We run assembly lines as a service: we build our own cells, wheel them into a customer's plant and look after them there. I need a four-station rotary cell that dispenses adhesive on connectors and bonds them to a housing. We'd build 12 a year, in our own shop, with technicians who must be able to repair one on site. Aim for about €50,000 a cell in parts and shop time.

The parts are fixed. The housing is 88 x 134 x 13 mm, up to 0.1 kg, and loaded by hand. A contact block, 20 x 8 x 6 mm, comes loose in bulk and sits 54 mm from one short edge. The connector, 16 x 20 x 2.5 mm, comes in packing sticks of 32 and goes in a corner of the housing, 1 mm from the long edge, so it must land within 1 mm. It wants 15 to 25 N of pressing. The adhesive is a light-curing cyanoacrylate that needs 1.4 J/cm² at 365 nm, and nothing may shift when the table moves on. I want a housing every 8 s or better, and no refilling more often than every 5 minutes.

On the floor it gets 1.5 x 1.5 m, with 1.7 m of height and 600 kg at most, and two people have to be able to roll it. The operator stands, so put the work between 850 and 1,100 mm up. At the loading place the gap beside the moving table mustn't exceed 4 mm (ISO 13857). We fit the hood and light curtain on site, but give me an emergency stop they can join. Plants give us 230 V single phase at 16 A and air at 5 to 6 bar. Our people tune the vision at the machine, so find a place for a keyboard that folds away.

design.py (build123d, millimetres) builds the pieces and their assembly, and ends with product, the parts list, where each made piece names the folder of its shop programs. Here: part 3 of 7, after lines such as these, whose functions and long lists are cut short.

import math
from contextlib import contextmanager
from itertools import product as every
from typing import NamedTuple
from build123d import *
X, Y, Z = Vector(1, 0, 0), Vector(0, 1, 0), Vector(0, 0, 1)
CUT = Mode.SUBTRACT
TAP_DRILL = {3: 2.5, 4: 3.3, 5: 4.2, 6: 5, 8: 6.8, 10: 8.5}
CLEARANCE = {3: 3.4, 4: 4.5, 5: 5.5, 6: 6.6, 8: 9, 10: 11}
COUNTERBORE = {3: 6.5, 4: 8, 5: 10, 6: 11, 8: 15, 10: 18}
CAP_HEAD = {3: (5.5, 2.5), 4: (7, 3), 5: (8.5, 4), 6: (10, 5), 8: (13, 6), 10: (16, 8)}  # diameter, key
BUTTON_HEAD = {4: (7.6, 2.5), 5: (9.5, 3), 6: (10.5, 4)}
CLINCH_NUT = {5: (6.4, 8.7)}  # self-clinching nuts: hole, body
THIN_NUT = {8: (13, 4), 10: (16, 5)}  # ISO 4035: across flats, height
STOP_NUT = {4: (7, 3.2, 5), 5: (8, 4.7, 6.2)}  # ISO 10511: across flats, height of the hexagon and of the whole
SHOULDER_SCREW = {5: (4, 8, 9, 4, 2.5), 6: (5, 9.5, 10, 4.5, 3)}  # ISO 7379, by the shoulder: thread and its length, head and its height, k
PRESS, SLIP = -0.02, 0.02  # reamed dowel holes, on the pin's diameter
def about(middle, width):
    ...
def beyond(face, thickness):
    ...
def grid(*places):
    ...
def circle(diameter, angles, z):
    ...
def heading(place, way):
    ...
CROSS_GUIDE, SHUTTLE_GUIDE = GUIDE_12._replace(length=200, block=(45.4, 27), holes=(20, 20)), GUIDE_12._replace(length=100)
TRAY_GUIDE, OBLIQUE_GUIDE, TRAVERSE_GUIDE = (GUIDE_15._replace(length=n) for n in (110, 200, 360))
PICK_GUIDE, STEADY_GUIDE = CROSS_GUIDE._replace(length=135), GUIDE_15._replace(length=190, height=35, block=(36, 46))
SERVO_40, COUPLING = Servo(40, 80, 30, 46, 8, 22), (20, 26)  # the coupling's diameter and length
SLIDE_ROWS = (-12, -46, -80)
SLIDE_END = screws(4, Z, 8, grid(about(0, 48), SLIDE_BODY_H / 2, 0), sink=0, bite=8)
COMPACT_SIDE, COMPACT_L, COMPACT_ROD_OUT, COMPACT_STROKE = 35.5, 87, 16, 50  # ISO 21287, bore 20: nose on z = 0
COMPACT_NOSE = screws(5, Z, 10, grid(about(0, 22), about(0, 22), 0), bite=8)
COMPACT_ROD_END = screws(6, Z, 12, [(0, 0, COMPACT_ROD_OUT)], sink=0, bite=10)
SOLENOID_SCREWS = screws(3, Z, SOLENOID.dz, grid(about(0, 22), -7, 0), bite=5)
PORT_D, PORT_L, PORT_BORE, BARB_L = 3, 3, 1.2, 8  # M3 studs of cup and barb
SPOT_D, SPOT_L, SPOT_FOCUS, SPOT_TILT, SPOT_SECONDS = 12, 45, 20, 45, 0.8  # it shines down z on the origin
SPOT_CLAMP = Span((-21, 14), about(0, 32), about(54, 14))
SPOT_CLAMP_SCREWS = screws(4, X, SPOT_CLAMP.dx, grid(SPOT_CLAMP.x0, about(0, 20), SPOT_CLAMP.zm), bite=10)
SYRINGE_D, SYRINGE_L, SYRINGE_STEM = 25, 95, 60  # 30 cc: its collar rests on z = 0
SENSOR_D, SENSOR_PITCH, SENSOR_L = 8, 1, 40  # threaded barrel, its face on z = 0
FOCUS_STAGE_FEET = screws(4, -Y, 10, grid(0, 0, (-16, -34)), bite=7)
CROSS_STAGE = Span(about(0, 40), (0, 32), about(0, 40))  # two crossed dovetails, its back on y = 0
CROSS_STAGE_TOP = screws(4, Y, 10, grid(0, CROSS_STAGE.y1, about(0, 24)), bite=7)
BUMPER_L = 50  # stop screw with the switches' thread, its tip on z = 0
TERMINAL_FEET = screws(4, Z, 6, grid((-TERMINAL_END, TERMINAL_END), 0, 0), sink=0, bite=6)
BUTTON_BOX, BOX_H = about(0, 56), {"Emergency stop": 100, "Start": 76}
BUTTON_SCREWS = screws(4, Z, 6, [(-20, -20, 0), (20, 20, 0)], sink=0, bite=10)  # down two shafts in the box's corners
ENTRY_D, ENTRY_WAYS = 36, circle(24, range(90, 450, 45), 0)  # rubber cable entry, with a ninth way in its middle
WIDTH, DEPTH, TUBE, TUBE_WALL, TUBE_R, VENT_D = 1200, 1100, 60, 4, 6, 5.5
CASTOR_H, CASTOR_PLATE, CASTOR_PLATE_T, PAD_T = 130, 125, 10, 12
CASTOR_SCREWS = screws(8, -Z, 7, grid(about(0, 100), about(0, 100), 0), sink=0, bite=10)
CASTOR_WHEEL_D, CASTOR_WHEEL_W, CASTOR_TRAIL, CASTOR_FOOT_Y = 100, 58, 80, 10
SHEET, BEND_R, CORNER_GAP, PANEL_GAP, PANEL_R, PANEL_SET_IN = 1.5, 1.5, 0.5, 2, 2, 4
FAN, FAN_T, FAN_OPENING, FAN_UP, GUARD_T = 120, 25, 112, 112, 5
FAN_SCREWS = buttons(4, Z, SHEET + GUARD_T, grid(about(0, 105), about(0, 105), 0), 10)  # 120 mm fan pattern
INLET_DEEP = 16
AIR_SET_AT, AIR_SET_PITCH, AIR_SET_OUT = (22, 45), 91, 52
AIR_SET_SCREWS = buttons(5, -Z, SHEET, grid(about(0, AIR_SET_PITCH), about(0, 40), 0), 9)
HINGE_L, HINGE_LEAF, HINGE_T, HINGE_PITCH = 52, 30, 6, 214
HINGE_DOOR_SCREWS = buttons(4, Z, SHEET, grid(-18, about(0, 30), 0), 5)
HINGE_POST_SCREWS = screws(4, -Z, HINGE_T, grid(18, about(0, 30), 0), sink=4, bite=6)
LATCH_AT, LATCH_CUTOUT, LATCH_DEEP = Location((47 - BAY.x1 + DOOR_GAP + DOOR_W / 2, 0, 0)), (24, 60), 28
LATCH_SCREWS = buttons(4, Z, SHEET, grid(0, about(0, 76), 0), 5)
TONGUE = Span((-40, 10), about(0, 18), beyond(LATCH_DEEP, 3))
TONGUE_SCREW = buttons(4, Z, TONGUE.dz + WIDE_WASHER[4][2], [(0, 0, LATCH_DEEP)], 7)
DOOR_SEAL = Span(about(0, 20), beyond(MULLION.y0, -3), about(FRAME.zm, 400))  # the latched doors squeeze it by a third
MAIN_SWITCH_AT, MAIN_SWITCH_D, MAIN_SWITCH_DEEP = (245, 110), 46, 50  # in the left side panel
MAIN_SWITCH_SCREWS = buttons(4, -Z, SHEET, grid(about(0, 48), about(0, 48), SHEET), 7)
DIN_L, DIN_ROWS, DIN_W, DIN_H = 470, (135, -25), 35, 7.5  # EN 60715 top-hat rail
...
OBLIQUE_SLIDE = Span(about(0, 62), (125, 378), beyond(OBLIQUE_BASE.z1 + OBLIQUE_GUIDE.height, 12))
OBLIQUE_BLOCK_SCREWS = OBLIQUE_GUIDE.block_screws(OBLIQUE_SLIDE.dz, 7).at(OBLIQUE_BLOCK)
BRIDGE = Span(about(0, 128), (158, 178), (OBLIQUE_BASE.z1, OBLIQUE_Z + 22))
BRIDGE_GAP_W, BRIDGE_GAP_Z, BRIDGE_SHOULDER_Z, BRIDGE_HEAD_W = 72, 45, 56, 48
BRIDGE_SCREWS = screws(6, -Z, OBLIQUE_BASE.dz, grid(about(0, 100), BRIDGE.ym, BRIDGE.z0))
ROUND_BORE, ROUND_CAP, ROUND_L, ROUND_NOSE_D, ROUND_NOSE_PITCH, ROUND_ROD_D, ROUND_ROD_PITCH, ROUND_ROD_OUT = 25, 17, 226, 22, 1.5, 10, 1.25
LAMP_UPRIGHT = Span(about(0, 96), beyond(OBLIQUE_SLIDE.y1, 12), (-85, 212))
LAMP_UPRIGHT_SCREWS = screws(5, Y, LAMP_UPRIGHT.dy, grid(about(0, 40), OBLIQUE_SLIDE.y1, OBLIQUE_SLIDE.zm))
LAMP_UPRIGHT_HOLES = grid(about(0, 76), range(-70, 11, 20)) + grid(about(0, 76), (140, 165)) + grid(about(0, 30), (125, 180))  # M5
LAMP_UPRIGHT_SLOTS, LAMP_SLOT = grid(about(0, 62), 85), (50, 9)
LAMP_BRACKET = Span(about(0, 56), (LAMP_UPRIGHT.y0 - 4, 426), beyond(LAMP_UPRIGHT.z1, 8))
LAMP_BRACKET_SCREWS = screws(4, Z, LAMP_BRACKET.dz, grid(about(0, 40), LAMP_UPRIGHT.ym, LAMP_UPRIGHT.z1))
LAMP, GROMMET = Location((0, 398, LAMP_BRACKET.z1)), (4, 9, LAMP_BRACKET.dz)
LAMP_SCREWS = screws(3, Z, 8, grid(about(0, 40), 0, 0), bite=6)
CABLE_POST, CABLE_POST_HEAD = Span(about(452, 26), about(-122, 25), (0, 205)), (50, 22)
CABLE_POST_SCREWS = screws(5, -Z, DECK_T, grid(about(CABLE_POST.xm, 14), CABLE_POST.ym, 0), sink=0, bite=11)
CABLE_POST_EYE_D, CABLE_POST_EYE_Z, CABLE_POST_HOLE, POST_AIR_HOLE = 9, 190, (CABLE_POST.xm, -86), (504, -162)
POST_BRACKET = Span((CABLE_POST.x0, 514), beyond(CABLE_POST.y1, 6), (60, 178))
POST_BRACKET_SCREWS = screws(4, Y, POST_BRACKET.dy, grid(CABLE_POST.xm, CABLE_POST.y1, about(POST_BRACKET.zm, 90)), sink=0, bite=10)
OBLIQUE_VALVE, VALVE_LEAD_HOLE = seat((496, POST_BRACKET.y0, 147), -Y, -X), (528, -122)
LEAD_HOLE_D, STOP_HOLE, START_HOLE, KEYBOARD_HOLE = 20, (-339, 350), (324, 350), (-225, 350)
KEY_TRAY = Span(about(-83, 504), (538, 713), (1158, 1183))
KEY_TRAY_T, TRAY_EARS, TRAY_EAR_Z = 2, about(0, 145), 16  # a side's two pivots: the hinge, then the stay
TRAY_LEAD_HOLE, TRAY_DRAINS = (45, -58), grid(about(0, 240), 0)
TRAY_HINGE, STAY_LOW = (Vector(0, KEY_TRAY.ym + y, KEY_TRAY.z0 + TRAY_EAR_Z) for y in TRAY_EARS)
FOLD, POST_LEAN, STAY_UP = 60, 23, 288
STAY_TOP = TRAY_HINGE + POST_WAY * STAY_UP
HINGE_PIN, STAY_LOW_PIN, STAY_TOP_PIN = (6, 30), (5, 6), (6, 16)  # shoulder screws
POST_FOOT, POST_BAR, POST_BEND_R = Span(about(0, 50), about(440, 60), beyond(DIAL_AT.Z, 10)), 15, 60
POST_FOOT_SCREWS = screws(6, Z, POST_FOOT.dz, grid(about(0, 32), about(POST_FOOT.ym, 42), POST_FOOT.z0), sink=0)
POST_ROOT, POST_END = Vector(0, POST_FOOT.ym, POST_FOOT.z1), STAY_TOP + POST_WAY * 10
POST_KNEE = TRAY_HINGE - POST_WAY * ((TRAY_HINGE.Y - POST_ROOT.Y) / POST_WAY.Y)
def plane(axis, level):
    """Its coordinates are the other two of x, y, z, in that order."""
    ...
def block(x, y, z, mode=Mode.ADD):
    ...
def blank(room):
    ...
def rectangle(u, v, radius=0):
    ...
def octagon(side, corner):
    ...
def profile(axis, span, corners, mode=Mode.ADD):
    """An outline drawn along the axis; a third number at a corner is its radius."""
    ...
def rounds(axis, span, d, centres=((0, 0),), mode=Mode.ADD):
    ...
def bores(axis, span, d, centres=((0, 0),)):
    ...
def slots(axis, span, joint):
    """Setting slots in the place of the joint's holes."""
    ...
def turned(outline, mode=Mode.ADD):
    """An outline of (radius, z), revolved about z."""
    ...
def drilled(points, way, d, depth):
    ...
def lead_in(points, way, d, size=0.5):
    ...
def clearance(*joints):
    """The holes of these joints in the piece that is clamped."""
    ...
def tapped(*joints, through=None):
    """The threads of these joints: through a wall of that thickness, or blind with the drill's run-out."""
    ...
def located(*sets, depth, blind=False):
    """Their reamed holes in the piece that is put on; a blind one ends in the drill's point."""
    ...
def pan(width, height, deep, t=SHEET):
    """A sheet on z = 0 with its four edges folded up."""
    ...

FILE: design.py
def make_sensor_hanger():
    h = SENSOR_HANGER
    neck = h.y0 + CROSS_STAGE.dx
    with BuildPart() as hanger:
        profile(X, h.x, [(h.y0, h.z0 + 16), (h.y0 + 16, h.z0), (h.y1 - 14, h.z0), (h.y1, h.z0 + 14), (h.y1, h.z0 + 30), (neck, h.z0 + 44, 8), (neck, h.z1), (h.y0, h.z1)])
        clearance(CROSS_STAGE_TOP.at(BEAD_STAGE), FOCUS_STAGE_FEET.at(BEAD_SENSOR))
    return hanger.part


def make_gusset():
    g = GUSSET
    with BuildPart() as gusset:
        profile(Z, g.z, [(g.x0, g.y0), (g.x1 - (RAIL_PLATE.y0 - g.y0), g.y0), (g.x1, RAIL_PLATE.y0), (g.x1, g.y1), (g.x0, g.y1)])
        bores(Z, g.z, GUSSET_EYE_D, GUSSET_EYES)
        clearance(GUSSET_TOP_SCREWS)
        tapped(GUSSET_ARM_SCREWS, GUSSET_BEAM_SCREWS)
    return gusset.part


def make_shuttle_plate():
    with BuildPart() as plate:
        blank(RAIL_PLATE)
        profile(Y, RAIL_PLATE.y, rectangle((LUG.x0 - 3, LUG.x1 + COMPACT_STROKE + 3), about(SHUTTLE_Z, LUG.dz + 6), 5.5), CUT)
        tapped(SHUTTLE_GUIDE.rail_screws().at(*SHUTTLE_RAILS), through=RAIL_PLATE.dy)
        tapped(RAIL_PLATE_SCREWS, GUSSET_TOP_SCREWS)
    return plate.part


def make_cylinder_flange():
    with BuildPart() as flange:
        blank(CYLINDER_FLANGE)
        bores(X, CYLINDER_FLANGE.x, 13, [(SHUTTLE_Y, SHUTTLE_Z)])
        clearance(COMPACT_NOSE.at(SHUTTLE_CYLINDER))
        tapped(FLANGE_SCREWS, through=CYLINDER_FLANGE.dx)
    return flange.part


def make_drive_lug():
    with BuildPart() as lug:
        blank(LUG)
        clearance(LUG_SCREWS, COMPACT_ROD_END.at(SHUTTLE_CYLINDER))
    return lug.part


def make_cup_ring():
    c, root = CUP_RING, about(CUP_RING.ym, CUP_RING_ROOT)
    x, y = c.x0 + c.dy / 2, c.ym
    with BuildPart() as ring:
        profile(Z, c.z, [(c.x1, root[1]), *[(x + u, y + v, 8) for u, v in octagon(c.dy, CUP_RING_CORNER)[1:-1]], (c.x1, root[0])])
        bores(Z, c.z, CUP_RING_BORE, [(x, y)])
        bores(Z, c.z, 3, [(x + u, y + v) for u, v, _ in circle(CUP_RING_CIRCLE, range(0, 360, 90), 0)])
        tapped(CUP_RING_SCREWS)
    return ring.part


def make_head_plate():
    h, j = HEAD_PLATE, HEAD_SLIDE_SCREWS
    with BuildPart() as plate:
        profile(Y, h.y, [(h.x0, h.z0), (h.x1, h.z0), (h.x1, h.z1, 6), (h.x0, h.z1, 6)])
        for width, depth in ((CLEARANCE[j.d], h.dy), (COUNTERBORE[j.d], j.sink)):
            with BuildSketch(plane(Y, h.y0)):
                with Locations(*grid([p.X for p in j.points[::2]], [HEAD_SLIDE.position.Z + row for row in SLIDE_ROWS])):
                    SlotCenterToCenter(HEAD_SETTING, width, rotation=90)
            extrude(amount=-depth, mode=CUT)
        clearance(SHUTTLE_BLOCK_SCREWS.at(SIDE_HEAD.inverse()), SADDLE_SCREWS.at(HANDLER_HEAD.inverse()))
        tapped(KNOB_BLOCK_SCREWS, LUG_SCREWS.at(SIDE_HEAD.inverse()))
    return plate.part


def make_knob_block():
    k = KNOB_BLOCK
    with BuildPart() as holder:
        blank(k)
        block(k.x, (HEAD_PLATE.y1, k.y1), (k.z0, k.z1 - KNOB_BLOCK_LIP), CUT)
        bores(Z, k.z, KNOB_STEM_D + 0.5, [(0, KNOB_Y)])
        clearance(KNOB_BLOCK_SCREWS)
    return holder.part


def make_jack_lug():
    j = JACK_LUG
    with BuildPart() as lug:
        block(j.x, j.y, (0, SLIDE_END.thick))
        block(about(0, JACK_BOSS_W), j.y, j.z)
        bores(Z, j.z, KNOB_STEM_D, [(0, j.ym)])
        clearance(SLIDE_END)
    return lug.part


def make_height_knob():
    stem, rim, neck, top = KNOB_STEM_D / 2, KNOB_D / 2, KNOB_STEM_L - KNOB_NECK_L, KNOB_STEM_L + KNOB_H
    with BuildPart() as knob:
        turned([(0, 0), (stem - 1, 0), (stem, 1), (stem, neck), (KNOB_NECK_D / 2, neck), (KNOB_NECK_D / 2, KNOB_STEM_L), (rim - 1, KNOB_STEM_L),
                (rim, KNOB_STEM_L + 1), (rim, top - 2), (rim - 2, top), (0, top)])
    return knob.part


def make_tool_plate():
    t = TOOL_PLATE
    with BuildPart() as plate:
        profile(Y, t.y, [(t.x0, t.z0), (t.x1, t.z0), (t.x1, SYRINGE_HOLDER.z1), (-t.x0, SYRINGE_HOLDER.z1, 10), (-t.x0, t.z1), (t.x0, t.z1)])
        clearance(TOOL_PLATE_SCREWS.at(SIDE_HEAD), SYRINGE_HOLDER_SCREWS, TOOL_CHEEK_SCREWS)
    return plate.part


def round_seat(room, centre, d):
    """An upright bore through the top of a holder, with an M5 set screw from its +x end."""
    bores(Z, beyond(room.z1, -HOLDER_T), d + 0.2, [centre])
    bores(X, (centre[0], room.x1), 5, [(centre[1], room.z1 - HOLDER_T / 2)])


def make_syringe_holder():
    s, root, bar = SYRINGE_HOLDER, TOOL_PLATE.x1, SYRINGE_HOLDER.y0 + SYRINGE_HANGER.dx
    with BuildPart() as holder:
        profile(Z, s.z, [(s.x0, s.y0), (s.x1, s.y0), (s.x1, bar), (root, bar, 7.5), (root, s.y1), (s.x0, s.y1)])
        clearance(SYRINGE_CLAMP_SCREWS.at(SIDE_CLAMP))
        tapped(SYRINGE_HOLDER_SCREWS)
    return holder.part


def make_press_holder():
    p = PRESS_HOLDER
    with BuildPart() as holder:
        profile(Z, p.z, [(p.x0, p.y0, 8), (p.x1, p.y0), (p.x1, p.y1), (p.x0, p.y1, 8)])
        bores(Z, p.z, PUNCH_BUSH[1] + PRESS, [PUNCH_AT.position])
        tapped(PRESS_HOLDER_SCREWS)
    return holder.part


def make_tool_cheek():
    c, back = TOOL_CHEEK, TOOL_PLATE.y1
    with BuildPart() as cheek:
        profile(X, c.x, [(c.y0, c.z0, 4), (back + 10, c.z0), (c.y1, PRESS_HOLDER.z0 - 2), (c.y1, PRESS_HOLDER.z1 + 2), (back + 22, TOOL_PLATE.z0, 8), (back + 22, c.z1),
                         (back, c.z1), (back, TOOL_PLATE.z0 - 8, 8), (c.y0, PRESS_HOLDER.zm)])
        clearance(SIDE_VALVE_SCREWS, PRESS_HOLDER_SCREWS)
        tapped(SPOT_CLAMP_SCREWS.at(SIDE_SPOT), through=c.dx)
        tapped(TOOL_CHEEK_SCREWS)
    return cheek.part


def make_spot_clamp():
    c = SPOT_CLAMP
    with BuildPart() as clamp:
        blank(c)
        bores(Z, c.z, SPOT_D + 0.1)
        bores(X, (0, c.x1), 5, [(0, c.zm)])
        clearance(SPOT_CLAMP_SCREWS)
    return clamp.part

def make_press_punch():
    stem, shank, nose, step = PUNCH_STEM_D / 2, PUNCH_D / 2, PUNCH_NOSE_D / 2, PUNCH_NOSE_L - PUNCH_L
    with BuildPart() as punch:
        turned([(0, 0), (stem - 0.5, 0), (stem, -0.5), (stem, PUNCH_SHOULDER), (nose, PUNCH_SHOULDER), (nose, SPRING_SEAT + 0.5), (nose + 0.5, SPRING_SEAT),
                (shank, SPRING_SEAT), (shank, step + 2), (nose, step), (nose, 0.5 - PUNCH_L), (nose - 0.5, -PUNCH_L), (0, -PUNCH_L)])
        tapped(PUNCH_SCREW)
    return punch.part


def make_punch_spring():
    with BuildPart() as spring:
        rounds(Z, (0, SPRING_FITTED), SPRING_D)
        bores(Z, (0, SPRING_FITTED), SPRING_D - 2 * SPRING_WIRE)
    return spring.part


def make_feed_bracket():
    f = FEED_BRACKET
    floor, wall = f.z0 + BRACKET_WALL, f.y1 - BRACKET_WALL
    with BuildPart() as bracket:
        profile(X, f.x, [(f.y0, f.z0), (f.y1, f.z0), (f.y1, f.z1), *BRACKET_SLOPE[::-1]])
        for bay in BRACKET_BAYS:
            profile(Z, (floor, f.z1), rectangle(bay, (f.y0 - 10, wall), 5.5), CUT)
        clearance(FEED_BRACKET_FEET, CROSS_BEAM_SCREWS)
    return bracket.part


def make_cross_beam():
    with BuildPart() as beam:
        blank(CROSS_BEAM)
        bores(Y, CROSS_BEAM.y, CLIP_HOLE_D, CROSS_CLIP_HOLES)
        tapped(CROSS_BEAM_SCREWS, RODLESS_FEET, through=CROSS_BEAM.dy)
        tapped(CROSS_GUIDE.rail_screws().at(CROSS_RAIL), STEADY_ARM_SCREWS)
    return beam.part


def make_steady_arm():
    a, top = STEADY_ARM, BASE.z1 + STEADY_GUIDE.height
    with BuildPart() as arm:
        profile(X, a.x, [(a.y0, CROSS_BEAM.z0), (a.y0 + 34, a.z0), (a.y1, a.z0), (a.y1, top), (a.y0 + 52, top, 8), (a.y0 + 16, a.z1), (a.y0, a.z1)])
        clearance(STEADY_SCREWS.at(STEADY_BLOCK), STEADY_ARM_SCREWS)
    return arm.part


def make_tower_foot():
    t, w, edge = TOWER_FOOT, VALVE_WING, TOWER_GUARD.y0
    with BuildPart() as foot:
        profile(Z, t.z, [(t.x0, t.y0), (t.x1, t.y0), (w.x1, w.y0), (w.x1, w.y1), (w.x0, w.y1), (w.x0, edge, 5.5), (TOWER_POST.x1, edge, 5.5), (TOWER_POST.x1, t.y1),
                         (t.x0, t.y1), (t.x0 - TOWER_WING, TOWER_POST.ym), (t.x0 - TOWER_WING, CROSS_BEAM.y1 + 4), (t.x0, CROSS_BEAM.y1 + 4, 5.5)])
        clearance(CROSS_BLOCK_SCREWS, SLIDER_SCREWS, TOWER_POST_SCREWS)
        tapped(SOLENOID_SCREWS.at(VACUUM_VALVE), through=t.dz)
    return foot.part


def make_tower_post():
    with BuildPart() as post:
        blank(TOWER_POST)
        clearance(PICK_SLIDE_SCREWS)
        tapped(TOWER_POST_SCREWS, TOWER_GUARD_SCREWS)
    return post.part


def make_tower_guard():
    g, t = TOWER_GUARD, GUARD_SHEET
    with BuildPart() as guard:
        profile(Z, g.z, [(g.x0, g.y0), (g.x1, g.y0, 2 * t), (g.x1, g.y1), (g.x1 - t, g.y1), (g.x1 - t, g.y0 + t, t), (g.x0, g.y0 + t)])
        clearance(TOWER_GUARD_SCREWS)
    return guard.part


def make_pick_plate():
    with BuildPart() as plate:
        blank(FINGER_PLATE)
        clearance(FINGER_PLATE_SCREWS)
        tapped(PICK_ARM_SCREWS)
    return plate.part


def make_pick_arm():
    a, f = PICK_ARM, PICK_FINGER
    with BuildPart() as arm:
        profile(Z, a.z, [(a.x0, a.y0), (a.x1, a.y0), (a.x1, f.y0, 8), (f.x1, f.y0), (f.x1, f.y1, 4), (f.x0, f.y1, 12)])
        for port, reach in VACUUM_WAY:
            drilled([port.position], heading(port, Z), PORT_D, PORT_L + 1)
            drilled([port.position], heading(port, Z), TAP_DRILL[PORT_D], reach)
        clearance(PICK_ARM_SCREWS)
    return arm.part


def make_shelf():
    with BuildPart() as shelf:
        blank(SHELF)
        clearance(LEG_TOPS.at(*SHELF_LEGS), PUSHER_BRACKET_SCREWS, MAGAZINE_POST_FEET, STOP_FRAME_FEET.at(*STOP_FRAMES))
        tapped(TRAY_GUIDE.rail_screws().at(TRAY_RAIL), through=SHELF.dz)
    return shelf.part


def make_shelf_leg():
    s = SHELF_LEG
    with BuildPart() as leg:
        profile(Y, s.y, [(LEG_SHIN_X, s.z0), (s.x1, s.z0), (s.x1, s.z1), (s.x0, s.z1), (s.x0, LEG_KNEE_Z), (LEG_SHIN_X, LEG_KNEE_Z - 8, 6)])
        bores(Y, s.y, CLIP_HOLE_D, [LEG_CLIP_HOLE])
        tapped(LEG_FEET, LEG_TOPS)
    return leg.part


def make_pusher_bracket():
    with BuildPart() as bracket:
        blank(PUSHER_BRACKET)
        bores(Y, PUSHER_BRACKET.y, 13, [(TRAY_X, TRAY_Z)])
        clearance(COMPACT_NOSE.at(TRAY_CYLINDER))
        tapped(PUSHER_BRACKET_SCREWS)
    return bracket.part


def connector_way(x, y, z, play):
    profile(Z, z, rectangle(about(x, CONNECTOR[0] + play), about(y, CONNECTOR[1] + play), 3.2), CUT)


def make_tray_base():
    t, tail, y = TRAY_BASE, ROD_BLOCK, TRAY_SHOULDER_Y
    with BuildPart() as base:
        profile(Z, t.z, [(tail.x0, t.y0), (tail.x1, t.y0), (tail.x1, y, 6), (t.x1, y), (t.x1, t.y1), (t.x0, t.y1), (t.x0, y), (tail.x0, y, 6)])
        clearance(TRAY_BLOCK_SCREWS, ROD_BLOCK_SCREWS)
        tapped(POCKET_BAR_SCREWS, TRAY_RIB_SCREWS, through=t.dz)
    return base.part


def make_connector_tray():
    with BuildPart() as tray:
        blank(POCKET_BAR)
        connector_way(TRAY_POCKET.X, TRAY_POCKET.Y, (TRAY_POCKET.Z, POCKET_BAR.z1), 0.6)
        clearance(POCKET_BAR_SCREWS)
    return tray.part


def make_tray_rib():
    with BuildPart() as rib:
        blank(TRAY_RIB)
        clearance(TRAY_RIB_SCREWS)
    return rib.part


def make_rod_block():
    with BuildPart() as lug:
        blank(ROD_BLOCK)
        clearance(COMPACT_ROD_END.at(TRAY_CYLINDER))
        tapped(ROD_BLOCK_SCREWS)
    return lug.part


def make_stop_frame():
    f = STOP_FRAME
    (near, far), sill = about(f.ym, f.dy - 2 * STOP_FRAME_POST), f.z0 + 18
    with BuildPart() as frame:
        profile(X, f.x, [(f.y0, f.z0), (f.y1, f.z0), (f.y1, f.z1), (far, f.z1), (far, sill, 5.5), (near, sill, 5.5), (near, f.z1), (f.y0, f.z1)])
        clearance(STOP_TIE_SCREWS[0])
        tapped(STOP_FRAME_FEET)
    return frame.part


def make_stop_tie():
    with BuildPart() as tie:
        blank(STOP_TIE)
        bores(Y, STOP_TIE.y, SENSOR_D, [(TRAY_X, STOP_TIE.zm)])
        tapped(*STOP_TIE_SCREWS)
    return tie.part


def make_magazine_post():
    with BuildPart() as post:
        blank(MAGAZINE_POST)
        tapped(MAGAZINE_POST_FEET, MAGAZINE_SCREWS)
    return post.part


def make_magazine_block():
    s = STICK
    with BuildPart() as holder:
        blank(MAGAZINE)
        profile(Z, (s.z0, MAGAZINE.z1), rectangle(about(s.xm, s.dx + 0.3), about(s.ym, s.dy + 0.3), 3.3), CUT)
        connector_way(s.xm, s.ym, MAGAZINE.z, 0.5)
        clearance(MAGAZINE_SCREWS)
    return holder.part


# ---- Made pieces: pedestal and handler
def make_pedestal_base():
    with BuildPart() as base:
        blank(PEDESTAL_BASE)
        profile(Z, PEDESTAL_BASE.z, rectangle(PEDESTAL_WINDOW.x, PEDESTAL_WINDOW.y, 10), CUT)
        located(PEDESTAL_PINS, depth=PEDESTAL_BASE.dz)
        clearance(PEDESTAL_SCREWS, OUTER_WALL_FEET, INNER_WALL_FEET, END_WALL_FEET, RIB_FOOT.at(*RIBS))
        tapped(PEDESTAL_LOW_SCREWS, through=PEDESTAL_BASE.dz)
    return base.part


def make_outer_wall():
    w = OUTER_WALL
    with BuildPart() as wall:
        blank(w)
        profile(X, w.x, rectangle(about(w.ym, PORTAL_W), (w.z0 - 30, LINTEL_Z - 120), 20), CUT)
        clearance(RIB_SCREWS.at(*RIBS))
        tapped(OUTER_WALL_FEET, OUTER_WALL_TOPS)
    return wall.part


def make_inner_wall():
    w = INNER_WALL
    with BuildPart() as wall:
        profile(X, w.x, [(w.y0, w.z0), (INNER_WALL_LEG_Y, w.z0), (INNER_WALL_LEG_Y, LINTEL_Z, 20), (w.y1, LINTEL_Z), (w.y1, w.z1), (w.y0, w.z1)])
        tapped(INNER_WALL_FEET, INNER_WALL_TOPS)
        tapped(SOLENOID_BRACKET_SCREWS, through=w.dx)
    return wall.part


def make_end_wall():
    w, toe = END_WALL, END_WALL.z1 - 24
    with BuildPart() as wall:
        profile(Y, w.y, [(w.x0, w.z0), (END_WALL_LEG_X, w.z0), (END_WALL_LEG_X, toe - (w.x1 - END_WALL_LEG_X), 20), (w.x1, toe), (w.x1, w.z1), (w.x0, w.z1)])
        tapped(END_WALL_FEET, END_WALL_TOPS)
    return wall.part


def make_pedestal_rib():
    r = RIB
    with BuildPart() as rib:
        profile(Y, r.y, [(r.x0, r.z0), (r.x1, r.z0), (r.x1, r.z1), (r.x1 - RIB_TIP, r.z1), (r.x0, RIB_HEEL)])
        bores(Y, r.y, RIB_EYE_D, [RIB_EYE])
        tapped(RIB_SCREWS, RIB_FOOT)
    return rib.part


def make_pedestal_top():
    t, bay = PEDESTAL_TOP, PICK_BAY
    with BuildPart() as top:
        profile(Z, t.z, [(t.x0, t.y0), (t.x1, t.y0), (t.x1, bay.y0), (bay.x0, bay.y0, 8), (bay.x0, bay.y1, 8), (t.x1, bay.y1), (t.x1, t.y1), (t.x0, t.y1)])
        bores(Z, t.z, ENTRY_D, [PEDESTAL_CABLE_HOLE])
        clearance(OUTER_WALL_TOPS, INNER_WALL_TOPS, END_WALL_TOPS, WEB_FEET, WEB_STAY_FEET.at(*WEB_STAYS), STOP_BRACKET_FEET, HOSE_GUIDE_FEET)
        tapped(TERMINAL_FEET.at(HANDLER_VALVES), SENSOR_BOX_SCREWS, TWIN_ROD_FEET, PICK_GUIDE.rail_screws().at(PICK_RAIL), through=t.dz)
    return top.part


def make_traverse_web():
    w = WEB
    with BuildPart() as web:
        profile(X, w.x, [(w.y0, w.z0), (w.y1, w.z0), (w.y1, w.z1), (w.y0 + WEB_CORNER, w.z1), (w.y0, w.z1 - WEB_CORNER)])
        bores(X, w.x, SENSOR_D, [p[1:] for p in LIMIT_SWITCHES])
        bores(X, w.x, ACCESS_D, [WEB_HOSE_HOLE])
        clearance(FIXED_BLOCK_SCREWS, END_BLOCK_SCREWS, MOTOR_MOUNT_SCREWS, WEB_STAY_SCREWS.at(*WEB_STAYS), BED_SCREWS)
        tapped(TROUGH_SCREWS, through=w.dx)
        tapped(WEB_FEET)
    return web.part


def make_traverse_bed():
    with BuildPart() as bed:
        block((BED.x0, RAIL_SEAT_X), BED.y, BED.z)
        block(BED.x, BED.y, about(TRAVERSE_Z, RAIL_GAUGE - TRAVERSE_GUIDE.width))
        bores(X, BED.x, CLEARANCE[SENSOR_D], [p[1:] for p in LIMIT_SWITCHES])
        clearance(FIXED_BLOCK_SCREWS, END_BLOCK_SCREWS)
        tapped(TRAVERSE_GUIDE.rail_screws().at(*TRAVERSE_RAILS), BED_SCREWS, through=BED.dx)
    return bed.part


def make_hose_guide():
    g = HOSE_GUIDE
    with BuildPart() as guide:
        profile(X, g.x, [(g.y0, g.z0), (g.y1, g.z0), (g.y1, g.z1 - 14), (g.y1 - 14, g.z1), (g.y0, g.z1)])
        bores(X, g.x, HOSE_GUIDE_EYE_D, [HOSE_GUIDE_EYE])
        tapped(HOSE_GUIDE_FEET)
    return guide.part


def make_web_stay():
    s = WEB_STAY
    with BuildPart() as stay:
        profile(Y, s.y, [(s.x0, s.z0), (s.x1, s.z0), (s.x1, s.z1), (s.x1 - 24, s.z1), (s.x0, s.z1 - 80)])
        tapped(WEB_STAY_FEET, WEB_STAY_SCREWS)
    return stay.part


def make_cable_trough():
    c, t = CHAIN_TROUGH, TROUGH_WALL
    with BuildPart() as trough:
        blank(c)
        block(about(c.xm, c.dx - 2 * t), c.y, (c.z0 + t, c.z1), CUT)
        clearance(TROUGH_SCREWS)
        bores(X, beyond(c.x0, t), ACCESS_D, [(p.Y, p.Z) for p in TROUGH_SCREWS.points])
        tapped(CHAIN_LINK_SCREWS.at(Pos(FIXED_LINK)), through=t)
    return trough.part


def make_chain_driver():
    d, link = CHAIN_DRIVER, CHAIN_LINK
    with BuildPart() as driver:
        profile(Z, d.z, [(SADDLE.x0, d.y0), (d.x1, d.y0), (d.x1, d.y0 + 24), (d.x0 + link.dx, d.y1), (d.x0, d.y1), (d.x0, d.y1 - link.dy),
                         (d.x0 + link.dx - 8, d.y1 - link.dy, 10), (SADDLE.x0, d.y0 + 32, 10)])
        clearance(CHAIN_DRIVER_SCREWS)
        tapped(CHAIN_LINK_SCREWS.at(Pos(MOVING_LINK)))
    return driver.part


def make_saddle():
    with BuildPart() as saddle:
        blank(SADDLE)
        bores(Y, SADDLE.y, NUT_D + 0.5, [(TRAVERSE_X, TRAVERSE_Z)])
        clearance(TRAVERSE_BLOCK_SCREWS)
        tapped(SADDLE_SCREWS, NUT_SCREWS.at(NUT_AT), CHAIN_DRIVER_SCREWS)
    return saddle.part


def bearing_housing(room, outside, depth, shoulder_d):
    """An H7 seat from the -y face, with a shoulder behind it."""
    blank(room)
    bores(Y, room.y, shoulder_d, [(TRAVERSE_X, TRAVERSE_Z)])
    bores(Y, beyond(room.y0, depth), outside, [(TRAVERSE_X, TRAVERSE_Z)])
    lead_in([(TRAVERSE_X, room.y0, TRAVERSE_Z)], Y, outside)


def make_fixed_bearing_housing():
    with BuildPart() as housing:
        bearing_housing(FIXED_BLOCK, ANGULAR_BEARING[1], 2 * ANGULAR_BEARING[2] - BEARING_PROUD, SHOULDER_D)
        tapped(FIXED_BLOCK_SCREWS, BEARING_CAP_SCREWS)
    return housing.part


def make_end_bearing_housing():  # its bearing floats
    with BuildPart() as housing:
        bearing_housing(END_BLOCK, END_BEARING[1], END_BEARING[2] + 2, 18)
        tapped(END_BLOCK_SCREWS)
    return housing.part


def make_bearing_cap():
    with BuildPart() as cap:
        profile(Y, BEARING_CAP.y, rectangle(BEARING_CAP.x, BEARING_CAP.z, 6))
        bores(Y, BEARING_CAP.y, SHOULDER_D, [(TRAVERSE_X, TRAVERSE_Z)])
        clearance(BEARING_CAP_SCREWS)
    return cap.part


def make_motor_mount():
    with BuildPart() as mount:
        blank(MOTOR_MOUNT)
        bores(Y, MOTOR_MOUNT.y, SERVO_40.pilot, [(TRAVERSE_X, TRAVERSE_Z)])  # H7, 40 mm servo flange
        lead_in([TRAVERSE_MOTOR.position], Y, SERVO_40.pilot)
        tapped(SERVO_40.screws().at(TRAVERSE_MOTOR), through=MOTOR_MOUNT.dy)
        tapped(MOTOR_MOUNT_SCREWS)
    return mount.part


def make_handler_plate():
    h, (y, z), spacer = HANDLER_PLATE, HANDLER_STEP, VALVE_SPACER
    with BuildPart() as plate:
        profile(X, h.x, [(h.y0, h.z0), (h.y1 - 35, h.z0), (h.y1 - 35, spacer.z0 - 35, 10), (h.y1, spacer.z0), (h.y1, h.z1 - 16), (h.y1 - 16, h.z1), (y, h.z1), (y, z, 10), (h.y0, z)])
        bores(X, h.x, LOOM_EYE_D, [LOOM_EYE])
        clearance(TOOL_PLATE_SCREWS.at(HANDLER_HEAD), LIGHT_BRACKET_SCREWS, VALVE_SPACER_SCREWS)
        tapped(CAMERA_SLIDE_SCREWS, through=h.dx)
    return plate.part


def nosed(room, radius):
    """A level plate whose +x corners are rounded."""
    profile(Z, room.z, [(room.x0, room.y0), (room.x1, room.y0, radius), (room.x1, room.y1, radius), (room.x0, room.y1)])


def eye_bracket(room, d):
    """A level arm whose sides run from its root to a round seat on the camera's axis."""
    centre, radius = Vector(CAMERA_AT), room.x1 - CAMERA_AT[0]
    roots = [Vector(room.x0, y) for y in room.y]
    tangents = [centre + (p - centre).normalized().rotate(Axis.Z, side * math.degrees(math.acos(radius / (p - centre).length))) * radius for p, side in zip(roots, (1, -1))]
    with BuildSketch(plane(Z, room.z0)) as outline:
        with BuildLine():
            Polyline(tangents[1], roots[1], roots[0], tangents[0])
            ThreePointArc(tangents[0], centre + X * radius, tangents[1])
        make_face()
    extrude(outline.sketch, room.dz, dir=Z)
    round_seat(room, CAMERA_AT, d)


def make_camera_slide():
    with BuildPart() as slide:
        blank(CAMERA_SLIDE)
        slots(X, CAMERA_SLIDE.x, CAMERA_SLIDE_SCREWS)
        clearance(CAMERA_BRACKET_SCREWS)
    return slide.part


def make_camera_bracket():
    with BuildPart() as bracket:
        eye_bracket(CAMERA_BRACKET, LENS_D)
        tapped(CAMERA_BRACKET_SCREWS)
    return bracket.part


def make_light_bracket():
    with BuildPart() as bracket:
        eye_bracket(LIGHT_BRACKET, LIGHT_D)
        tapped(LIGHT_BRACKET_SCREWS)
    return bracket.part


def make_valve_spacer():
    with BuildPart() as spacer:
        blank(VALVE_SPACER)
        tapped(VALVE_SPACER_SCREWS, VALVE_BACK_SCREWS)
    return spacer.part


def make_valve_back_plate():
    with BuildPart() as plate:
        blank(VALVE_BACK)
        clearance(VALVE_BACK_SCREWS, VALVE_SLIDE_SCREWS)
    return plate.part


def make_valve_plate():
    with BuildPart() as plate:
        blank(VALVE_PLATE)
        clearance(VALVE_PLATE_SCREWS, HANDLER_VALVE_SCREWS)
        tapped(NEEDLE_GUIDE_SCREWS, SYRINGE_ARM_SCREWS)
    return plate.part


def make_needle_guide():
    with BuildPart() as guide:
        nosed(NEEDLE_GUIDE, 8)
        bores(Z, NEEDLE_GUIDE.z, 2, [NEEDLE_TIP])
        clearance(NEEDLE_GUIDE_SCREWS)
    return guide.part


def make_syringe_arm():
    with BuildPart() as arm:
        profile(Z, SYRINGE_ARM.z, rectangle(SYRINGE_ARM.x, SYRINGE_ARM.y, 3))
        slots(Z, SYRINGE_ARM.z, SYRINGE_ARM_SCREWS)
        clearance(SYRINGE_HANGER_SCREWS)
    return arm.part


def make_syringe_hanger():
    with BuildPart() as hanger:
        blank(SYRINGE_HANGER)
        slots(X, SYRINGE_HANGER.x, SYRINGE_CLAMP_SCREWS)
        tapped(SYRINGE_HANGER_SCREWS)
    return hanger.part

def make_syringe_clamp():
    with BuildPart() as clamp:
        nosed(SYRINGE_CLAMP, 8)
        round_seat(SYRINGE_CLAMP, HANDLER_SYRINGE, SYRINGE_D)
        tapped(SYRINGE_CLAMP_SCREWS)
    return clamp.part


# ---- Made pieces: pick unit and feeder
def make_pick_carrier():
    c, strip, shoulder_y = PICK_CARRIER, PICK_HANGER.x1 + 2, CARRIER_WINDOW.y1 + 10
    with BuildPart() as carrier:
        profile(Z, c.z, [(c.x0, c.y0), (c.x1, c.y0), (c.x1, shoulder_y), (strip, shoulder_y, 6), (strip, c.y1), (c.x0, c.y1)])
        profile(Z, c.z, rectangle(CARRIER_WINDOW.x, CARRIER_WINDOW.y, 6), CUT)
        clearance(YOKE_SCREWS, PICK_BLOCK_SCREWS, PICK_HANGER_SCREWS)
    return carrier.part


def make_pick_hanger():
    with BuildPart() as hanger:
        blank(PICK_HANGER)
        clearance(GRIPPER_SLIDE_SCREWS)
        tapped(PICK_HANGER_SCREWS)
    return hanger.part


def make_pick_lift_plate():
    p, heel = LIFT_PLATE, LIFT_PLATE.y0 + 34
    with BuildPart() as plate:
        profile(X, p.x, [(p.y0, p.z0), (heel, p.z0), (p.y1, p.z0 + p.y1 - heel), (p.y1, p.z1), (p.y0 + 12, p.z1), (p.y0, p.z1 - 12)])
        clearance(LIFT_PLATE_SCREWS, PICK_HEAD_SCREWS, PICK_RIB_BACK_SCREW)
        tapped(SPOT_SPACER_SCREWS.at(HANDLER_SPOT), through=p.dx)
    return plate.part


def make_pick_head_plate():
    with BuildPart() as plate:
        nosed(PICK_HEAD, 8)
        for x, d in PICK_HEAD_RECESSES.items():
            bores(Z, (RECESS_FLOOR_Z, PICK_HEAD.z1), d, [(x, PICK_Y)])
        clearance(REACH_SCREWS)
        tapped(PICK_HEAD_SCREWS)
    return plate.part


def make_pick_head_rib():
    r, (toe_l, toe_h) = PICK_RIB, PICK_RIB_TOE
    with BuildPart() as rib:
        profile(Y, r.y, [(r.x0, r.z0), (r.x1, r.z0), (r.x1, r.z0 + toe_h), (r.x1 - toe_l, r.z0 + toe_h, 6), (r.x0 + 8, r.z1), (r.x0, r.z1)])
        clearance(PICK_RIB_TOE_SCREW)
        tapped(PICK_RIB_BACK_SCREW)
    return rib.part


def make_gripper_plate():
    with BuildPart() as plate:
        profile(Z, GRIPPER_PLATE.z, rectangle(GRIPPER_PLATE.x, GRIPPER_PLATE.y, 3))
        clearance(GRIPPER_PLATE_SCREWS, GRIPPER_SCREWS.at(GRIPPER_AT))
    return plate.part


def make_gripper_finger():
    f = FINGER
    with BuildPart() as finger:
        profile(X, f.x, [(f.y0 + 3, f.z0), (f.y1 - 3, f.z0), (f.y1, JAW.z0), (f.y1, f.z1), (f.y0, f.z1), (f.y0, JAW.z0)])
        tapped(FINGER_SCREWS, through=f.dx)
    return finger.part


def make_spot_spacer():
    with BuildPart() as spacer:
        blank(SPOT_SPACER)
        clearance(SPOT_SPACER_SCREWS)
        tapped(SPOT_CLAMP_SCREWS, through=SPOT_SPACER.dx)
    return spacer.part


def make_stop_bracket():
    with BuildPart() as bracket:
        blank(STOP_BRACKET)
        clearance(FOCUS_STAGE_FEET.at(STOP_STAGE))
        tapped(STOP_BRACKET_FEET)
    return bracket.part


def make_stop_block():
    with BuildPart() as holder:
        blank(STOP_BLOCK)
        bores(Z, STOP_BLOCK.z, SENSOR_D, [(0, STOP_BLOCK.ym)])
        clearance(STOP_BLOCK_SCREWS)
    return holder.part


def make_solenoid_bracket():
    b = SOLENOID_BRACKET
    with BuildPart() as bracket:
        profile(X, b.x, [(b.y0, b.z0), (b.y1, b.z0), (b.y1, b.z1 - 18), (b.y1 - 30, b.z1 - 18, 6), (b.y1 - 40, b.z1), (b.y0, b.z1)])
        bores(X, b.x, ACCESS_D, [(b.y0 + 12, b.z1 - 11)])
        clearance(SOLENOID_BRACKET_SCREWS)
        tapped(SOLENOID_SCREWS.at(GRIPPER_VALVE), through=b.dx)
    return bracket.part


def make_feeder_stand():
    s = FEEDER_STAND
    with BuildPart() as stand:
        blank(s)
        profile(X, s.x, rectangle(about(s.ym, s.dy - 44), about(s.zm, s.dz - 60), 10), CUT)
        located(FEEDER_STAND_PINS, depth=13, blind=True)
        tapped(FEEDER_STAND_SCREWS, FEEDER_FEET)
    return stand.part


def make_feed_track():
    t = FEED_TRACK
    with BuildPart() as track:
        blank(t)
        profile(Z, (TRACK_FLOOR_Z, t.z1), rectangle(about(t.xm, CONTACT_BLOCK[1] + 0.4), (t.y0 - 10, BLOCK_PICK_Y + CONTACT_BLOCK[0] / 2), 2.2), CUT)
        clearance(FEED_TRACK_SCREWS)
    return track.part


# ---- Made pieces: oblique curing unit
def make_oblique_base():
    with BuildPart() as base:
        profile(Z, OBLIQUE_BASE.z, rectangle(OBLIQUE_BASE.x, OBLIQUE_BASE.y, 3))
        bores(Z, OBLIQUE_BASE.z, 5, OBLIQUE_HOLES)
        bores(Z, OBLIQUE_BASE.z, 3, OBLIQUE_SWITCH_HOLES)
        clearance(OBLIQUE_SCREWS, BRIDGE_SCREWS)
        tapped(OBLIQUE_GUIDE.rail_screws().at(OBLIQUE_RAIL), through=OBLIQUE_BASE.dz)
    return base.part


def make_oblique_slide_plate():
    with BuildPart() as slide:
        blank(OBLIQUE_SLIDE)
        clearance(OBLIQUE_BLOCK_SCREWS)
        tapped(LAMP_UPRIGHT_SCREWS)
    return slide.part


def make_cylinder_bridge():
    b = BRIDGE
    half = [(BRIDGE_GAP_W / 2, BRIDGE_GAP_Z, 5.5), (BRIDGE_GAP_W / 2, b.z0, 0), (b.x1, b.z0, 0), (b.x1, BRIDGE_SHOULDER_Z, 0),
            (BRIDGE_HEAD_W / 2, BRIDGE_SHOULDER_Z, 5.5), (BRIDGE_HEAD_W / 2, b.z1, 12)]
    with BuildPart() as bridge:
        profile(Y, b.y, half + [(-x, z, r) for x, z, r in reversed(half)])
        bores(Y, b.y, ROUND_NOSE_D, [(0, OBLIQUE_Z)])
        tapped(BRIDGE_SCREWS)
    return bridge.part


def make_lamp_upright():
    u = LAMP_UPRIGHT
    corner = u.x1 - LAMP_BRACKET.x1
    with BuildPart() as upright:
        profile(Y, u.y, [(u.x0, u.z0), (u.x1, u.z0), (u.x1, u.z1 - corner), (u.x1 - corner, u.z1), (u.x0 + corner, u.z1), (u.x0, u.z1 - corner)])
        with BuildSketch(plane(Y, u.y0)):
            with Locations(*LAMP_UPRIGHT_SLOTS):
                SlotOverall(*LAMP_SLOT, rotation=90)
        extrude(amount=-u.dy, mode=CUT)
        bores(Y, u.y, 5, LAMP_UPRIGHT_HOLES)
        bores(Y, u.y, ROUND_ROD_D, [(0, OBLIQUE_Z)])  # M10 x 1.25, as the floating joint
        clearance(LAMP_UPRIGHT_SCREWS)
        tapped(LAMP_BRACKET_SCREWS)
    return upright.part


def make_lamp_bracket():
    with BuildPart() as bracket:
        profile(Z, LAMP_BRACKET.z, rectangle(LAMP_BRACKET.x, LAMP_BRACKET.y, 3))
        bores(Z, LAMP_BRACKET.z, GROMMET[1] - 0.5, [LAMP.position])  # squeezes the bush
        clearance(LAMP_BRACKET_SCREWS)
        tapped(LAMP_SCREWS.at(LAMP), through=LAMP_BRACKET.dz)
    return bracket.part


def make_cable_post():
    c = CABLE_POST
    (left, right), neck = about(c.xm, CABLE_POST_HEAD[0]), c.z1 - CABLE_POST_HEAD[1]
    with BuildPart() as post:
        profile(Y, c.y, [(c.x0, c.z0), (c.x1, c.z0), (c.x1, neck, 5.5), (right, neck), (right, c.z1), (left, c.z1), (left, neck), (c.x0, neck, 5.5)])
        bores(Y, c.y, CABLE_POST_EYE_D, [(c.xm, CABLE_POST_EYE_Z)])
        tapped(CABLE_POST_SCREWS, POST_BRACKET_SCREWS)
    return post.part


def make_post_bracket():
    b = POST_BRACKET
    with BuildPart() as bracket:
        profile(Y, b.y, [(b.x0, b.z0), (b.x1 - 24, b.z0), (b.x1, b.z0 + 24), (b.x1, b.z1), (b.x0, b.z1)])
        clearance(POST_BRACKET_SCREWS)
        tapped(SOLENOID_SCREWS.at(OBLIQUE_VALVE), through=b.dy)
    return bracket.part


# ---- Made pieces: keyboard tray
def make_keyboard_tray():
    with BuildPart() as tray:
        pan(KEY_TRAY.dx, KEY_TRAY.dy, KEY_TRAY.dz, KEY_TRAY_T)
        bores(Z, (0, KEY_TRAY_T), LEAD_HOLE_D, [TRAY_LEAD_HOLE])
        bores(Z, (0, KEY_TRAY_T), VENT_D, TRAY_DRAINS)
        for y, (d, _) in zip(TRAY_EARS, (HINGE_PIN, STAY_LOW_PIN)):
            bores(X, about(0, KEY_TRAY.dx), SHOULDER_SCREW[d][0] + 0.1, [(y, TRAY_EAR_Z)])
    return tray.part


def make_tray_post():
    across, mitre = Y.rotate(Axis.X, -POST_LEAN), Y - Z * math.tan(math.radians(POST_LEAN / 2))
    inner, outer = ([(*tuple(p + way * half)[1:], radius) for p, way, radius in ((POST_ROOT, Y, 0), (POST_KNEE, mitre, POST_BEND_R - half), (POST_END, across, 0))]
                    for half in (POST_BAR / 2, -POST_BAR / 2))
    with BuildPart() as post:
        profile(X, about(0, POST_BAR), inner + outer[::-1])
        bores(X, about(0, POST_BAR), HINGE_PIN[0] + 0.1, [(p.Y, p.Z) for p in (TRAY_HINGE, STAY_TOP)])
    return post.part


def make_post_foot():
    with BuildPart() as foot:
        profile(Z, POST_FOOT.z, rectangle(POST_FOOT.x, POST_FOOT.y, 6))
        clearance(POST_FOOT_SCREWS)
    return foot.part


# ---- Bought pieces: fasteners
def threaded(*joints):
    for j in joints:
        drilled(j.points, -j.way, j.d, j.bite + 1)


def socket(key, top, depth):
    profile(Z, (top - depth, top), [p[:2] for p in circle(key / math.cos(math.pi / 6), range(0, 360, 60), 0)], CUT)


def make_screw(standard, d, length):
    r, tip = d / 2, min(0.12 * d, 0.6)
    shank = [(0, -length), (r - tip, -length), (r, tip - length)]
    with BuildPart() as screw:
        if standard == "ISO4762":
            head, key = CAP_HEAD[d]
            turned(shank + [(r, 0), (head / 2, 0), (head / 2, 0.9 * d), (0.45 * head, d), (0, d)])
            socket(key, d, 0.55 * d)
        elif standard == "ISO7380":
            head, key = BUTTON_HEAD[d]
            turned(shank + [(r, 0), (head / 2, 0), (0.46 * head, 0.22 * d), (0.22 * head, 0.55 * d), (0, 0.55 * d)])
            socket(key, 0.55 * d, 0.33 * d)
        elif standard == "ISO10642":
            turned(shank + [(r, -0.62 * d), (1.12 * d, 0), (0, 0)])
            socket(0.6 * d, 0, 0.44 * d)
        else:
            turned(shank + [(r, 0), (0, 0)])
            socket(r, 0, 0.6 * d)
    return screw.part


def make_dowel(d, length):
    r, c = d / 2, d / 10
    with BuildPart() as pin:
        turned([(0, 0), (r - c, 0), (r, c), (r, length - c), (r - c, length), (0, length)])
    return pin.part


def make_ring(bore, outside, width):
    with BuildPart() as ring:
        rounds(Z, (0, width), outside)
        bores(Z, (0, width), bore)
    return ring.part


def make_race(bearing, inner):
    bore, outside, width = bearing
    parting = bore + 0.32 * (outside - bore)
    return make_ring(bore, parting, width) if inner else make_ring(parting + 0.1, outside, width)


def make_parallel_key():
    with BuildPart() as key:
        with BuildSketch(plane(Z, KEY.z0)):
            with Locations((KEY.xm, KEY.ym)):
                SlotOverall(KEY.dx, KEY.dy)
        extrude(amount=KEY.dz)
    return key.part


def make_diamond_pin(d):  # ground: the shank is m6, and the head, f7, bears along y only
    r, length, tip, land = d / 2, 1.25 * d, 0.33 * d, 0.14 * d
    with BuildPart() as pin:
        profile(Z, (0, length), [(tip, 0), (land, r), (-land, r), (-tip, 0), (-land, -r), (land, -r)])
        turned([(0, 0), (r - 0.01, 0), (r - 0.01, length - 2), (r - 1, length), (0, length)], Mode.INTERSECT)
        turned([(0, -length), (r - 0.5, -length), (r, 1 - length), (r, 0), (0, 0)])
    return pin.part


def make_flanged_bush():  # the flange's underside on z = 0
    bore, outside, length, flange, t = PUNCH_BUSH
    with BuildPart() as bush:
        turned([(bore / 2, t - length), (outside / 2 - 0.4, t - length), (outside / 2, t - length + 0.8), (outside / 2, 0), (flange / 2, 0), (flange / 2, t), (bore / 2, t)])
    return bush.part


def make_clinch_nut(d):
    with BuildPart() as nut:
        rounds(Z, (-0.9, 0), CLINCH_NUT[d][0])
        rounds(Z, (0, 2), CLINCH_NUT[d][1])
        bores(Z, (-0.9, 2), d)
    return nut.part


def make_thin_nut(d):  # ISO 4035
    flats, height = THIN_NUT[d]
    with BuildPart() as nut:
        with BuildSketch():
            RegularPolygon(flats / 2, 6, major_radius=False)
            Circle(d / 2, mode=CUT)
        extrude(amount=height)
    return nut.part


def make_stop_nut(d):  # ISO 10511
    flats, hexagon, height = STOP_NUT[d]
    with BuildPart() as nut:
        with BuildSketch():
            RegularPolygon(flats / 2, 6, major_radius=False)
        extrude(amount=hexagon)
        turned([(0, hexagon), (0.47 * flats, hexagon), (0.4 * flats, height), (0, height)])
        bores(Z, (0, height), d)
    return nut.part


def make_shoulder_screw(d, length):  # its shoulder stands on z = 0
    m, reach, head, height, key = SHOULDER_SCREW[d]
    with BuildPart() as screw:
        turned([(0, -reach), (m / 2 - 0.5, -reach), (m / 2, 0.5 - reach), (m / 2, 0), (d / 2, 0), (d / 2, length), (head / 2, length),
                (head / 2, length + height - 0.4), (head / 2 - 0.4, length + height), (0, length + height)])
        socket(key, length + height, height / 2)
    return screw.part


def make_bumper_screw():
    r = SENSOR_D / 2
    with BuildPart() as screw:
        turned([(0, -BUMPER_L), (r - 0.6, -BUMPER_L), (r, 0.6 - BUMPER_L), (r, -5), (r - 1, -5), (r - 1, 0), (0, 0)])
        socket(r, 4 - BUMPER_L, 4)
    return screw.part


def make_ball_plunger():
    r = PLUNGER_BALL / 2
    with BuildPart() as plunger:
        turned([(r - 0.1, 0), (2.5, 0), (2.5, PLUNGER_L), (0, PLUNGER_L), (0, 9), (r, 9), (r, 0.2)])
        socket(2.5, PLUNGER_L, 3)
    return plunger.part


def make_plunger_ball():
    with BuildPart() as ball:
        Sphere(PLUNGER_BALL / 2, align=(Align.CENTER, Align.CENTER, Align.MIN))
    return ball.part


# ---- Bought pieces: cabinet
def make_castor_body():
    axle, cheeks = (-CASTOR_TRAIL, CASTOR_WHEEL_D / 2 - CASTOR_H), CASTOR_WHEEL_W + 20
    with BuildPart() as body:
        profile(X, about(0, cheeks), [(20, -18), (-72, -18, 10), (-110, -78, 14), (-92, -112, 14), (-30, -108), (20, -108)])
        rounds(Z, (-108, -18), 96, [(0, CASTOR_FOOT_Y)])
        bores(X, about(0, CASTOR_WHEEL_W + 2), CASTOR_WHEEL_D + 10, [axle])
        block(about(0, 100), about(CASTOR_FOOT_Y + 6, 44), (-76, -46), CUT)  # window of the levelling wheel
        rounds(Z, (-76, -46), 40, [(0, CASTOR_FOOT_Y)])
        profile(Z, (-70, -54), [(x, y + CASTOR_FOOT_Y) for x, y in octagon(78, 23)])
        rounds(X, about(0, cheeks + 22), 20, [axle])
        for side in (-1, 1):
            profile(X, beyond(side * cheeks / 2, side * 8), [(axle[0] + y, axle[1] + z) for y, z, _ in circle(36, range(0, 360, 60), 0)])
        rounds(Z, (-18, -7), 74)
        profile(Z, (-CASTOR_SCREWS.thick, 0), rectangle(about(0, 118), about(0, 118), 8))
        clearance(CASTOR_SCREWS)
    return body.part


def make_castor_wheel():
    with BuildPart() as wheel:
        Cylinder(CASTOR_WHEEL_D / 2, CASTOR_WHEEL_W)
        fillet(wheel.edges().filter_by(GeomType.CIRCLE), 3)
        Hole(10.1)
    return wheel.part


def make_castor_foot():
    with BuildPart() as foot:
        turned([(0, 0), (48, 0), (48, 10), (42, 16), (20, 16), (20, 22), (0, 22)])
    return foot.part


def hinge_leaf(side, knuckles):
    block((side * (HINGE_T + 0.3), side * HINGE_LEAF), about(0, HINGE_L), (-HINGE_T, 0))
    for span in knuckles:
        rounds(Y, span, 2 * HINGE_T - 0.4, [(0, -HINGE_T)])
        block((0, side * (HINGE_T + 1)), span, (-HINGE_T, 0))


def make_hinge_post_leaf():
    with BuildPart() as leaf:
        hinge_leaf(1, [(-HINGE_L / 2, -12.1), (12.1, HINGE_L / 2)])
        rounds(Y, about(0, HINGE_L), 6, [(0, -HINGE_T)])
        clearance(HINGE_POST_SCREWS)
    return leaf.part


def make_hinge_door_leaf():
    with BuildPart() as leaf:
        hinge_leaf(-1, [about(0, 24)])
        bores(Y, about(0, HINGE_L), 6.1, [(0, -HINGE_T)])
        tapped(HINGE_DOOR_SCREWS, through=HINGE_T)
    return leaf.part


def make_latch_housing():
    with BuildPart() as housing:
        profile(Z, (-6, 0), rectangle(about(0, 34), about(0, 92), 4))
        profile(Z, (-6, -4.5), rectangle(about(0, 24), about(0, 66), 3), CUT)
        profile(Z, (-6, -4.5), rectangle(about(0, 20), about(0, 62), 2))
        profile(Z, (0, 22), rectangle(about(0, LATCH_CUTOUT[0] - 0.6), about(0, LATCH_CUTOUT[1] - 0.6), 2))
        bores(Z, (-6, 22), 14.1)
        bores(Z, (7.9, 12.1), 18.2)
        threaded(LATCH_SCREWS)
    return housing.part


def make_latch_spindle():
    with BuildPart() as spindle:
        rounds(Z, (-6.5, LATCH_DEEP), 14)
        rounds(Z, (8, 12), 18)
        block(about(0, 8), about(0, 8), beyond(LATCH_DEEP, 2.5))
        block(about(0, 2), about(0, 9), (-6.5, -2), CUT)
        bores(Z, (LATCH_DEEP - 9, LATCH_DEEP + 3), TONGUE_SCREW.d)
    return spindle.part


def make_latch_tongue():
    t = TONGUE
    with BuildPart() as tongue:
        profile(Z, t.z, rectangle(t.x, t.y, 5))
        for edge in t.y:  # ramps that draw the door onto its seal
            profile(X, (t.x0, -15), [(edge, t.z0), (edge / 3, t.z0), (edge, t.z0 + 1.8)], CUT)
        block(about(0, 8.1), about(0, 8.1), t.z, CUT)
    return tongue.part


def make_door_seal():
    with BuildPart() as strip:
        blank(DOOR_SEAL)
    return strip.part


def make_main_switch():
    with BuildPart() as switch:
        profile(Z, beyond(SHEET, 10), rectangle(about(0, 66), about(0, 66), 5))
        rounds(Z, (-MAIN_SWITCH_DEEP, SHEET), MAIN_SWITCH_D)
        bores(Z, (-20, SHEET + 10), 6.1)
        threaded(MAIN_SWITCH_SCREWS)
    return switch.part


def make_main_switch_handle():
    face = SHEET + 10
    with BuildPart() as handle:
        rounds(Z, (-19, face), 6)
        rounds(Z, beyond(face, 8), 54)
        profile(Z, beyond(face, 26), rectangle(about(0, 12), about(0, 52), 4))
        bores(X, about(0, 12), 8, [(16, face + 17)])  # for a padlock
    return handle.part


def deck_plug(d):
    """It is pushed into the deck from below."""
    r = d / 2 + 0.2
    turned([(0, -DECK_T - 2), (r + 3, -DECK_T - 2), (r + 3, -DECK_T), (r, -DECK_T), (r, -1), (r - 1, 0), (0, 0)])


def make_cable_entry():
    with BuildPart() as entry:
        deck_plug(ENTRY_D)
        bores(Z, (-DECK_T - 2, 0), 6, ENTRY_WAYS)
        bores(Z, (-DECK_T - 2, 0), 8)
    return entry.part


def make_lead_grommet():
    with BuildPart() as grommet:
        deck_plug(LEAD_HOLE_D)
        bores(Z, (-DECK_T - 2, 0), 5)
    return grommet.part


def make_fan():
    with BuildPart() as fan:
        profile(Z, (-FAN_T, 0), rectangle(about(0, FAN), about(0, FAN), 6))
        bores(Z, (-FAN_T, 0), FAN - 5)
        rounds(Z, (-FAN_T, -2), 44)
        with Locations((0, 0, 1.5 - FAN_T)):
            Box(FAN - 2, 5, 3)
            Box(5, FAN - 2, 3)
        with Locations((0, 0, -11)), PolarLocations(36, 7):
            Box(36, 24, 1.5, rotation=(35, 0, 0))
        threaded(FAN_SCREWS)
    return fan.part


def make_fan_guard():
    with BuildPart() as guard:
        with BuildSketch(plane(Z, SHEET)):
            RectangleRounded(FAN + 6, FAN + 6, 5)
            for radius in range(56, 10, -8):
                Circle(radius, mode=CUT)
                Circle(radius - 5.5)
            Rectangle(FAN, 4, rotation=45)
            Rectangle(FAN, 4, rotation=-45)
        extrude(amount=GUARD_T)
        clearance(FAN_SCREWS)
    return guard.part


def make_air_set():
    with BuildPart() as unit:
        for x, d, drop in zip((-AIR_SET_PITCH, 0, AIR_SET_PITCH), (46, 36, 46), (140, 68, 108)):  # filter, regulator, mist separator
            profile(Y, about(0, 68), rectangle(about(x, 76), about(AIR_SET_OUT, 56), 6))
            rounds(Y, (-drop, 0), d, [(x, AIR_SET_OUT)])
            rounds(Y, (-drop - 8, 0), 12, [(x, AIR_SET_OUT)])
        for x in about(0, AIR_SET_PITCH):
            block(about(x, 16), about(0, 54), (0, AIR_SET_OUT + 20))
        rounds(X, (-178, 150), 16, [(0, AIR_SET_OUT)])  # G1/4 ports
        rounds(X, (-168, -135), 30, [(0, AIR_SET_OUT)])  # dump valve
        block(about(0, 30), about(0, 30), beyond(AIR_SET_OUT + 28, 4))  # gauge and pressure switch
        threaded(AIR_SET_SCREWS)
    return unit.part


def make_cable_gland():
    with BuildPart() as gland:
        turned([(5, -9), (10, -9), (10, 0), (13, 0), (13, 5), (11, 5), (11, 8), (12, 8), (12, 20), (8, 25), (5, 25)])
    return gland.part


def make_mains_inlet():
    with BuildPart() as inlet:
        turned([(0, -INLET_DEEP), (8, -INLET_DEEP), (8, -9), (10, -9), (10, 0), (14, 0), (14, 3), (12, 3), (12, 18), (10, 18), (10, 4), (0, 4)])
        rounds(Z, (4, 15), 2.5, circle(9, (90, 210, 330), 0))
    return inlet.part


def make_top_hat_rail():
    half = [(13.5, 0), (13.5, DIN_H - 1), (DIN_W / 2, DIN_H - 1), (DIN_W / 2, DIN_H), (12.5, DIN_H), (12.5, 1)]
    with BuildPart() as rail:
        profile(X, about(0, DIN_L), half + [(-y, z) for y, z in reversed(half)])
        clearance(DIN_SCREWS)
    return rail.part


def make_earth_terminal():
    with BuildPart() as terminal:
        profile(Z, (0, LUG_T), rectangle(about(0, 10), (-5, 10), 4))
        rounds(Y, (8, 20), 6, [(0, 3.2)])
        bores(Z, (0, LUG_T), CLEARANCE[EARTH_STUD.d])
    return terminal.part


def terminals(name):
    """Its lower row, then its upper."""
    width, height, depth = MODULES[name]
    ways = int(width // 7.5)
    return [grid([7.5 * (k - (ways - 1) / 2) for k in range(ways)], y, depth - 14) for y in about(0, height - 18)]


def make_module(name):
    width, height, depth = MODULES[name]
    with BuildPart() as module:
        block(about(0, width), about(0, height), (3, depth - 14))
        block(about(0, width), about(0, height - 36), (3, depth))
        block(about(0, width), about(0, DIN_W - 1.2), (3, DIN_H), CUT)  # catches for the rail
        block(about(0, width), about(0, DIN_W), (DIN_H - 1, DIN_H), CUT)
        for row in terminals(name):
            drilled(row, -Z, 4, 4)
    return module.part


def make_button_box(name):
    with BuildPart() as box:
        profile(Z, (0, BOX_H[name]), rectangle(BUTTON_BOX, BUTTON_BOX, 6))
        rounds(Z, beyond(BOX_H[name], 8), 32)
        bores(Z, (BUTTON_SCREWS.thick, BOX_H[name]), COUNTERBORE[BUTTON_SCREWS.d], BUTTON_SCREWS.points)
        clearance(BUTTON_SCREWS)
    return box.part


def make_button(d, height):
    with BuildPart() as button:
        turned([(0, 0), (10, 0), (10, height - 9), (d / 2, height - 8), (d / 2, height - 3), (d / 2 - 5, height), (0, height)])
    return button.part
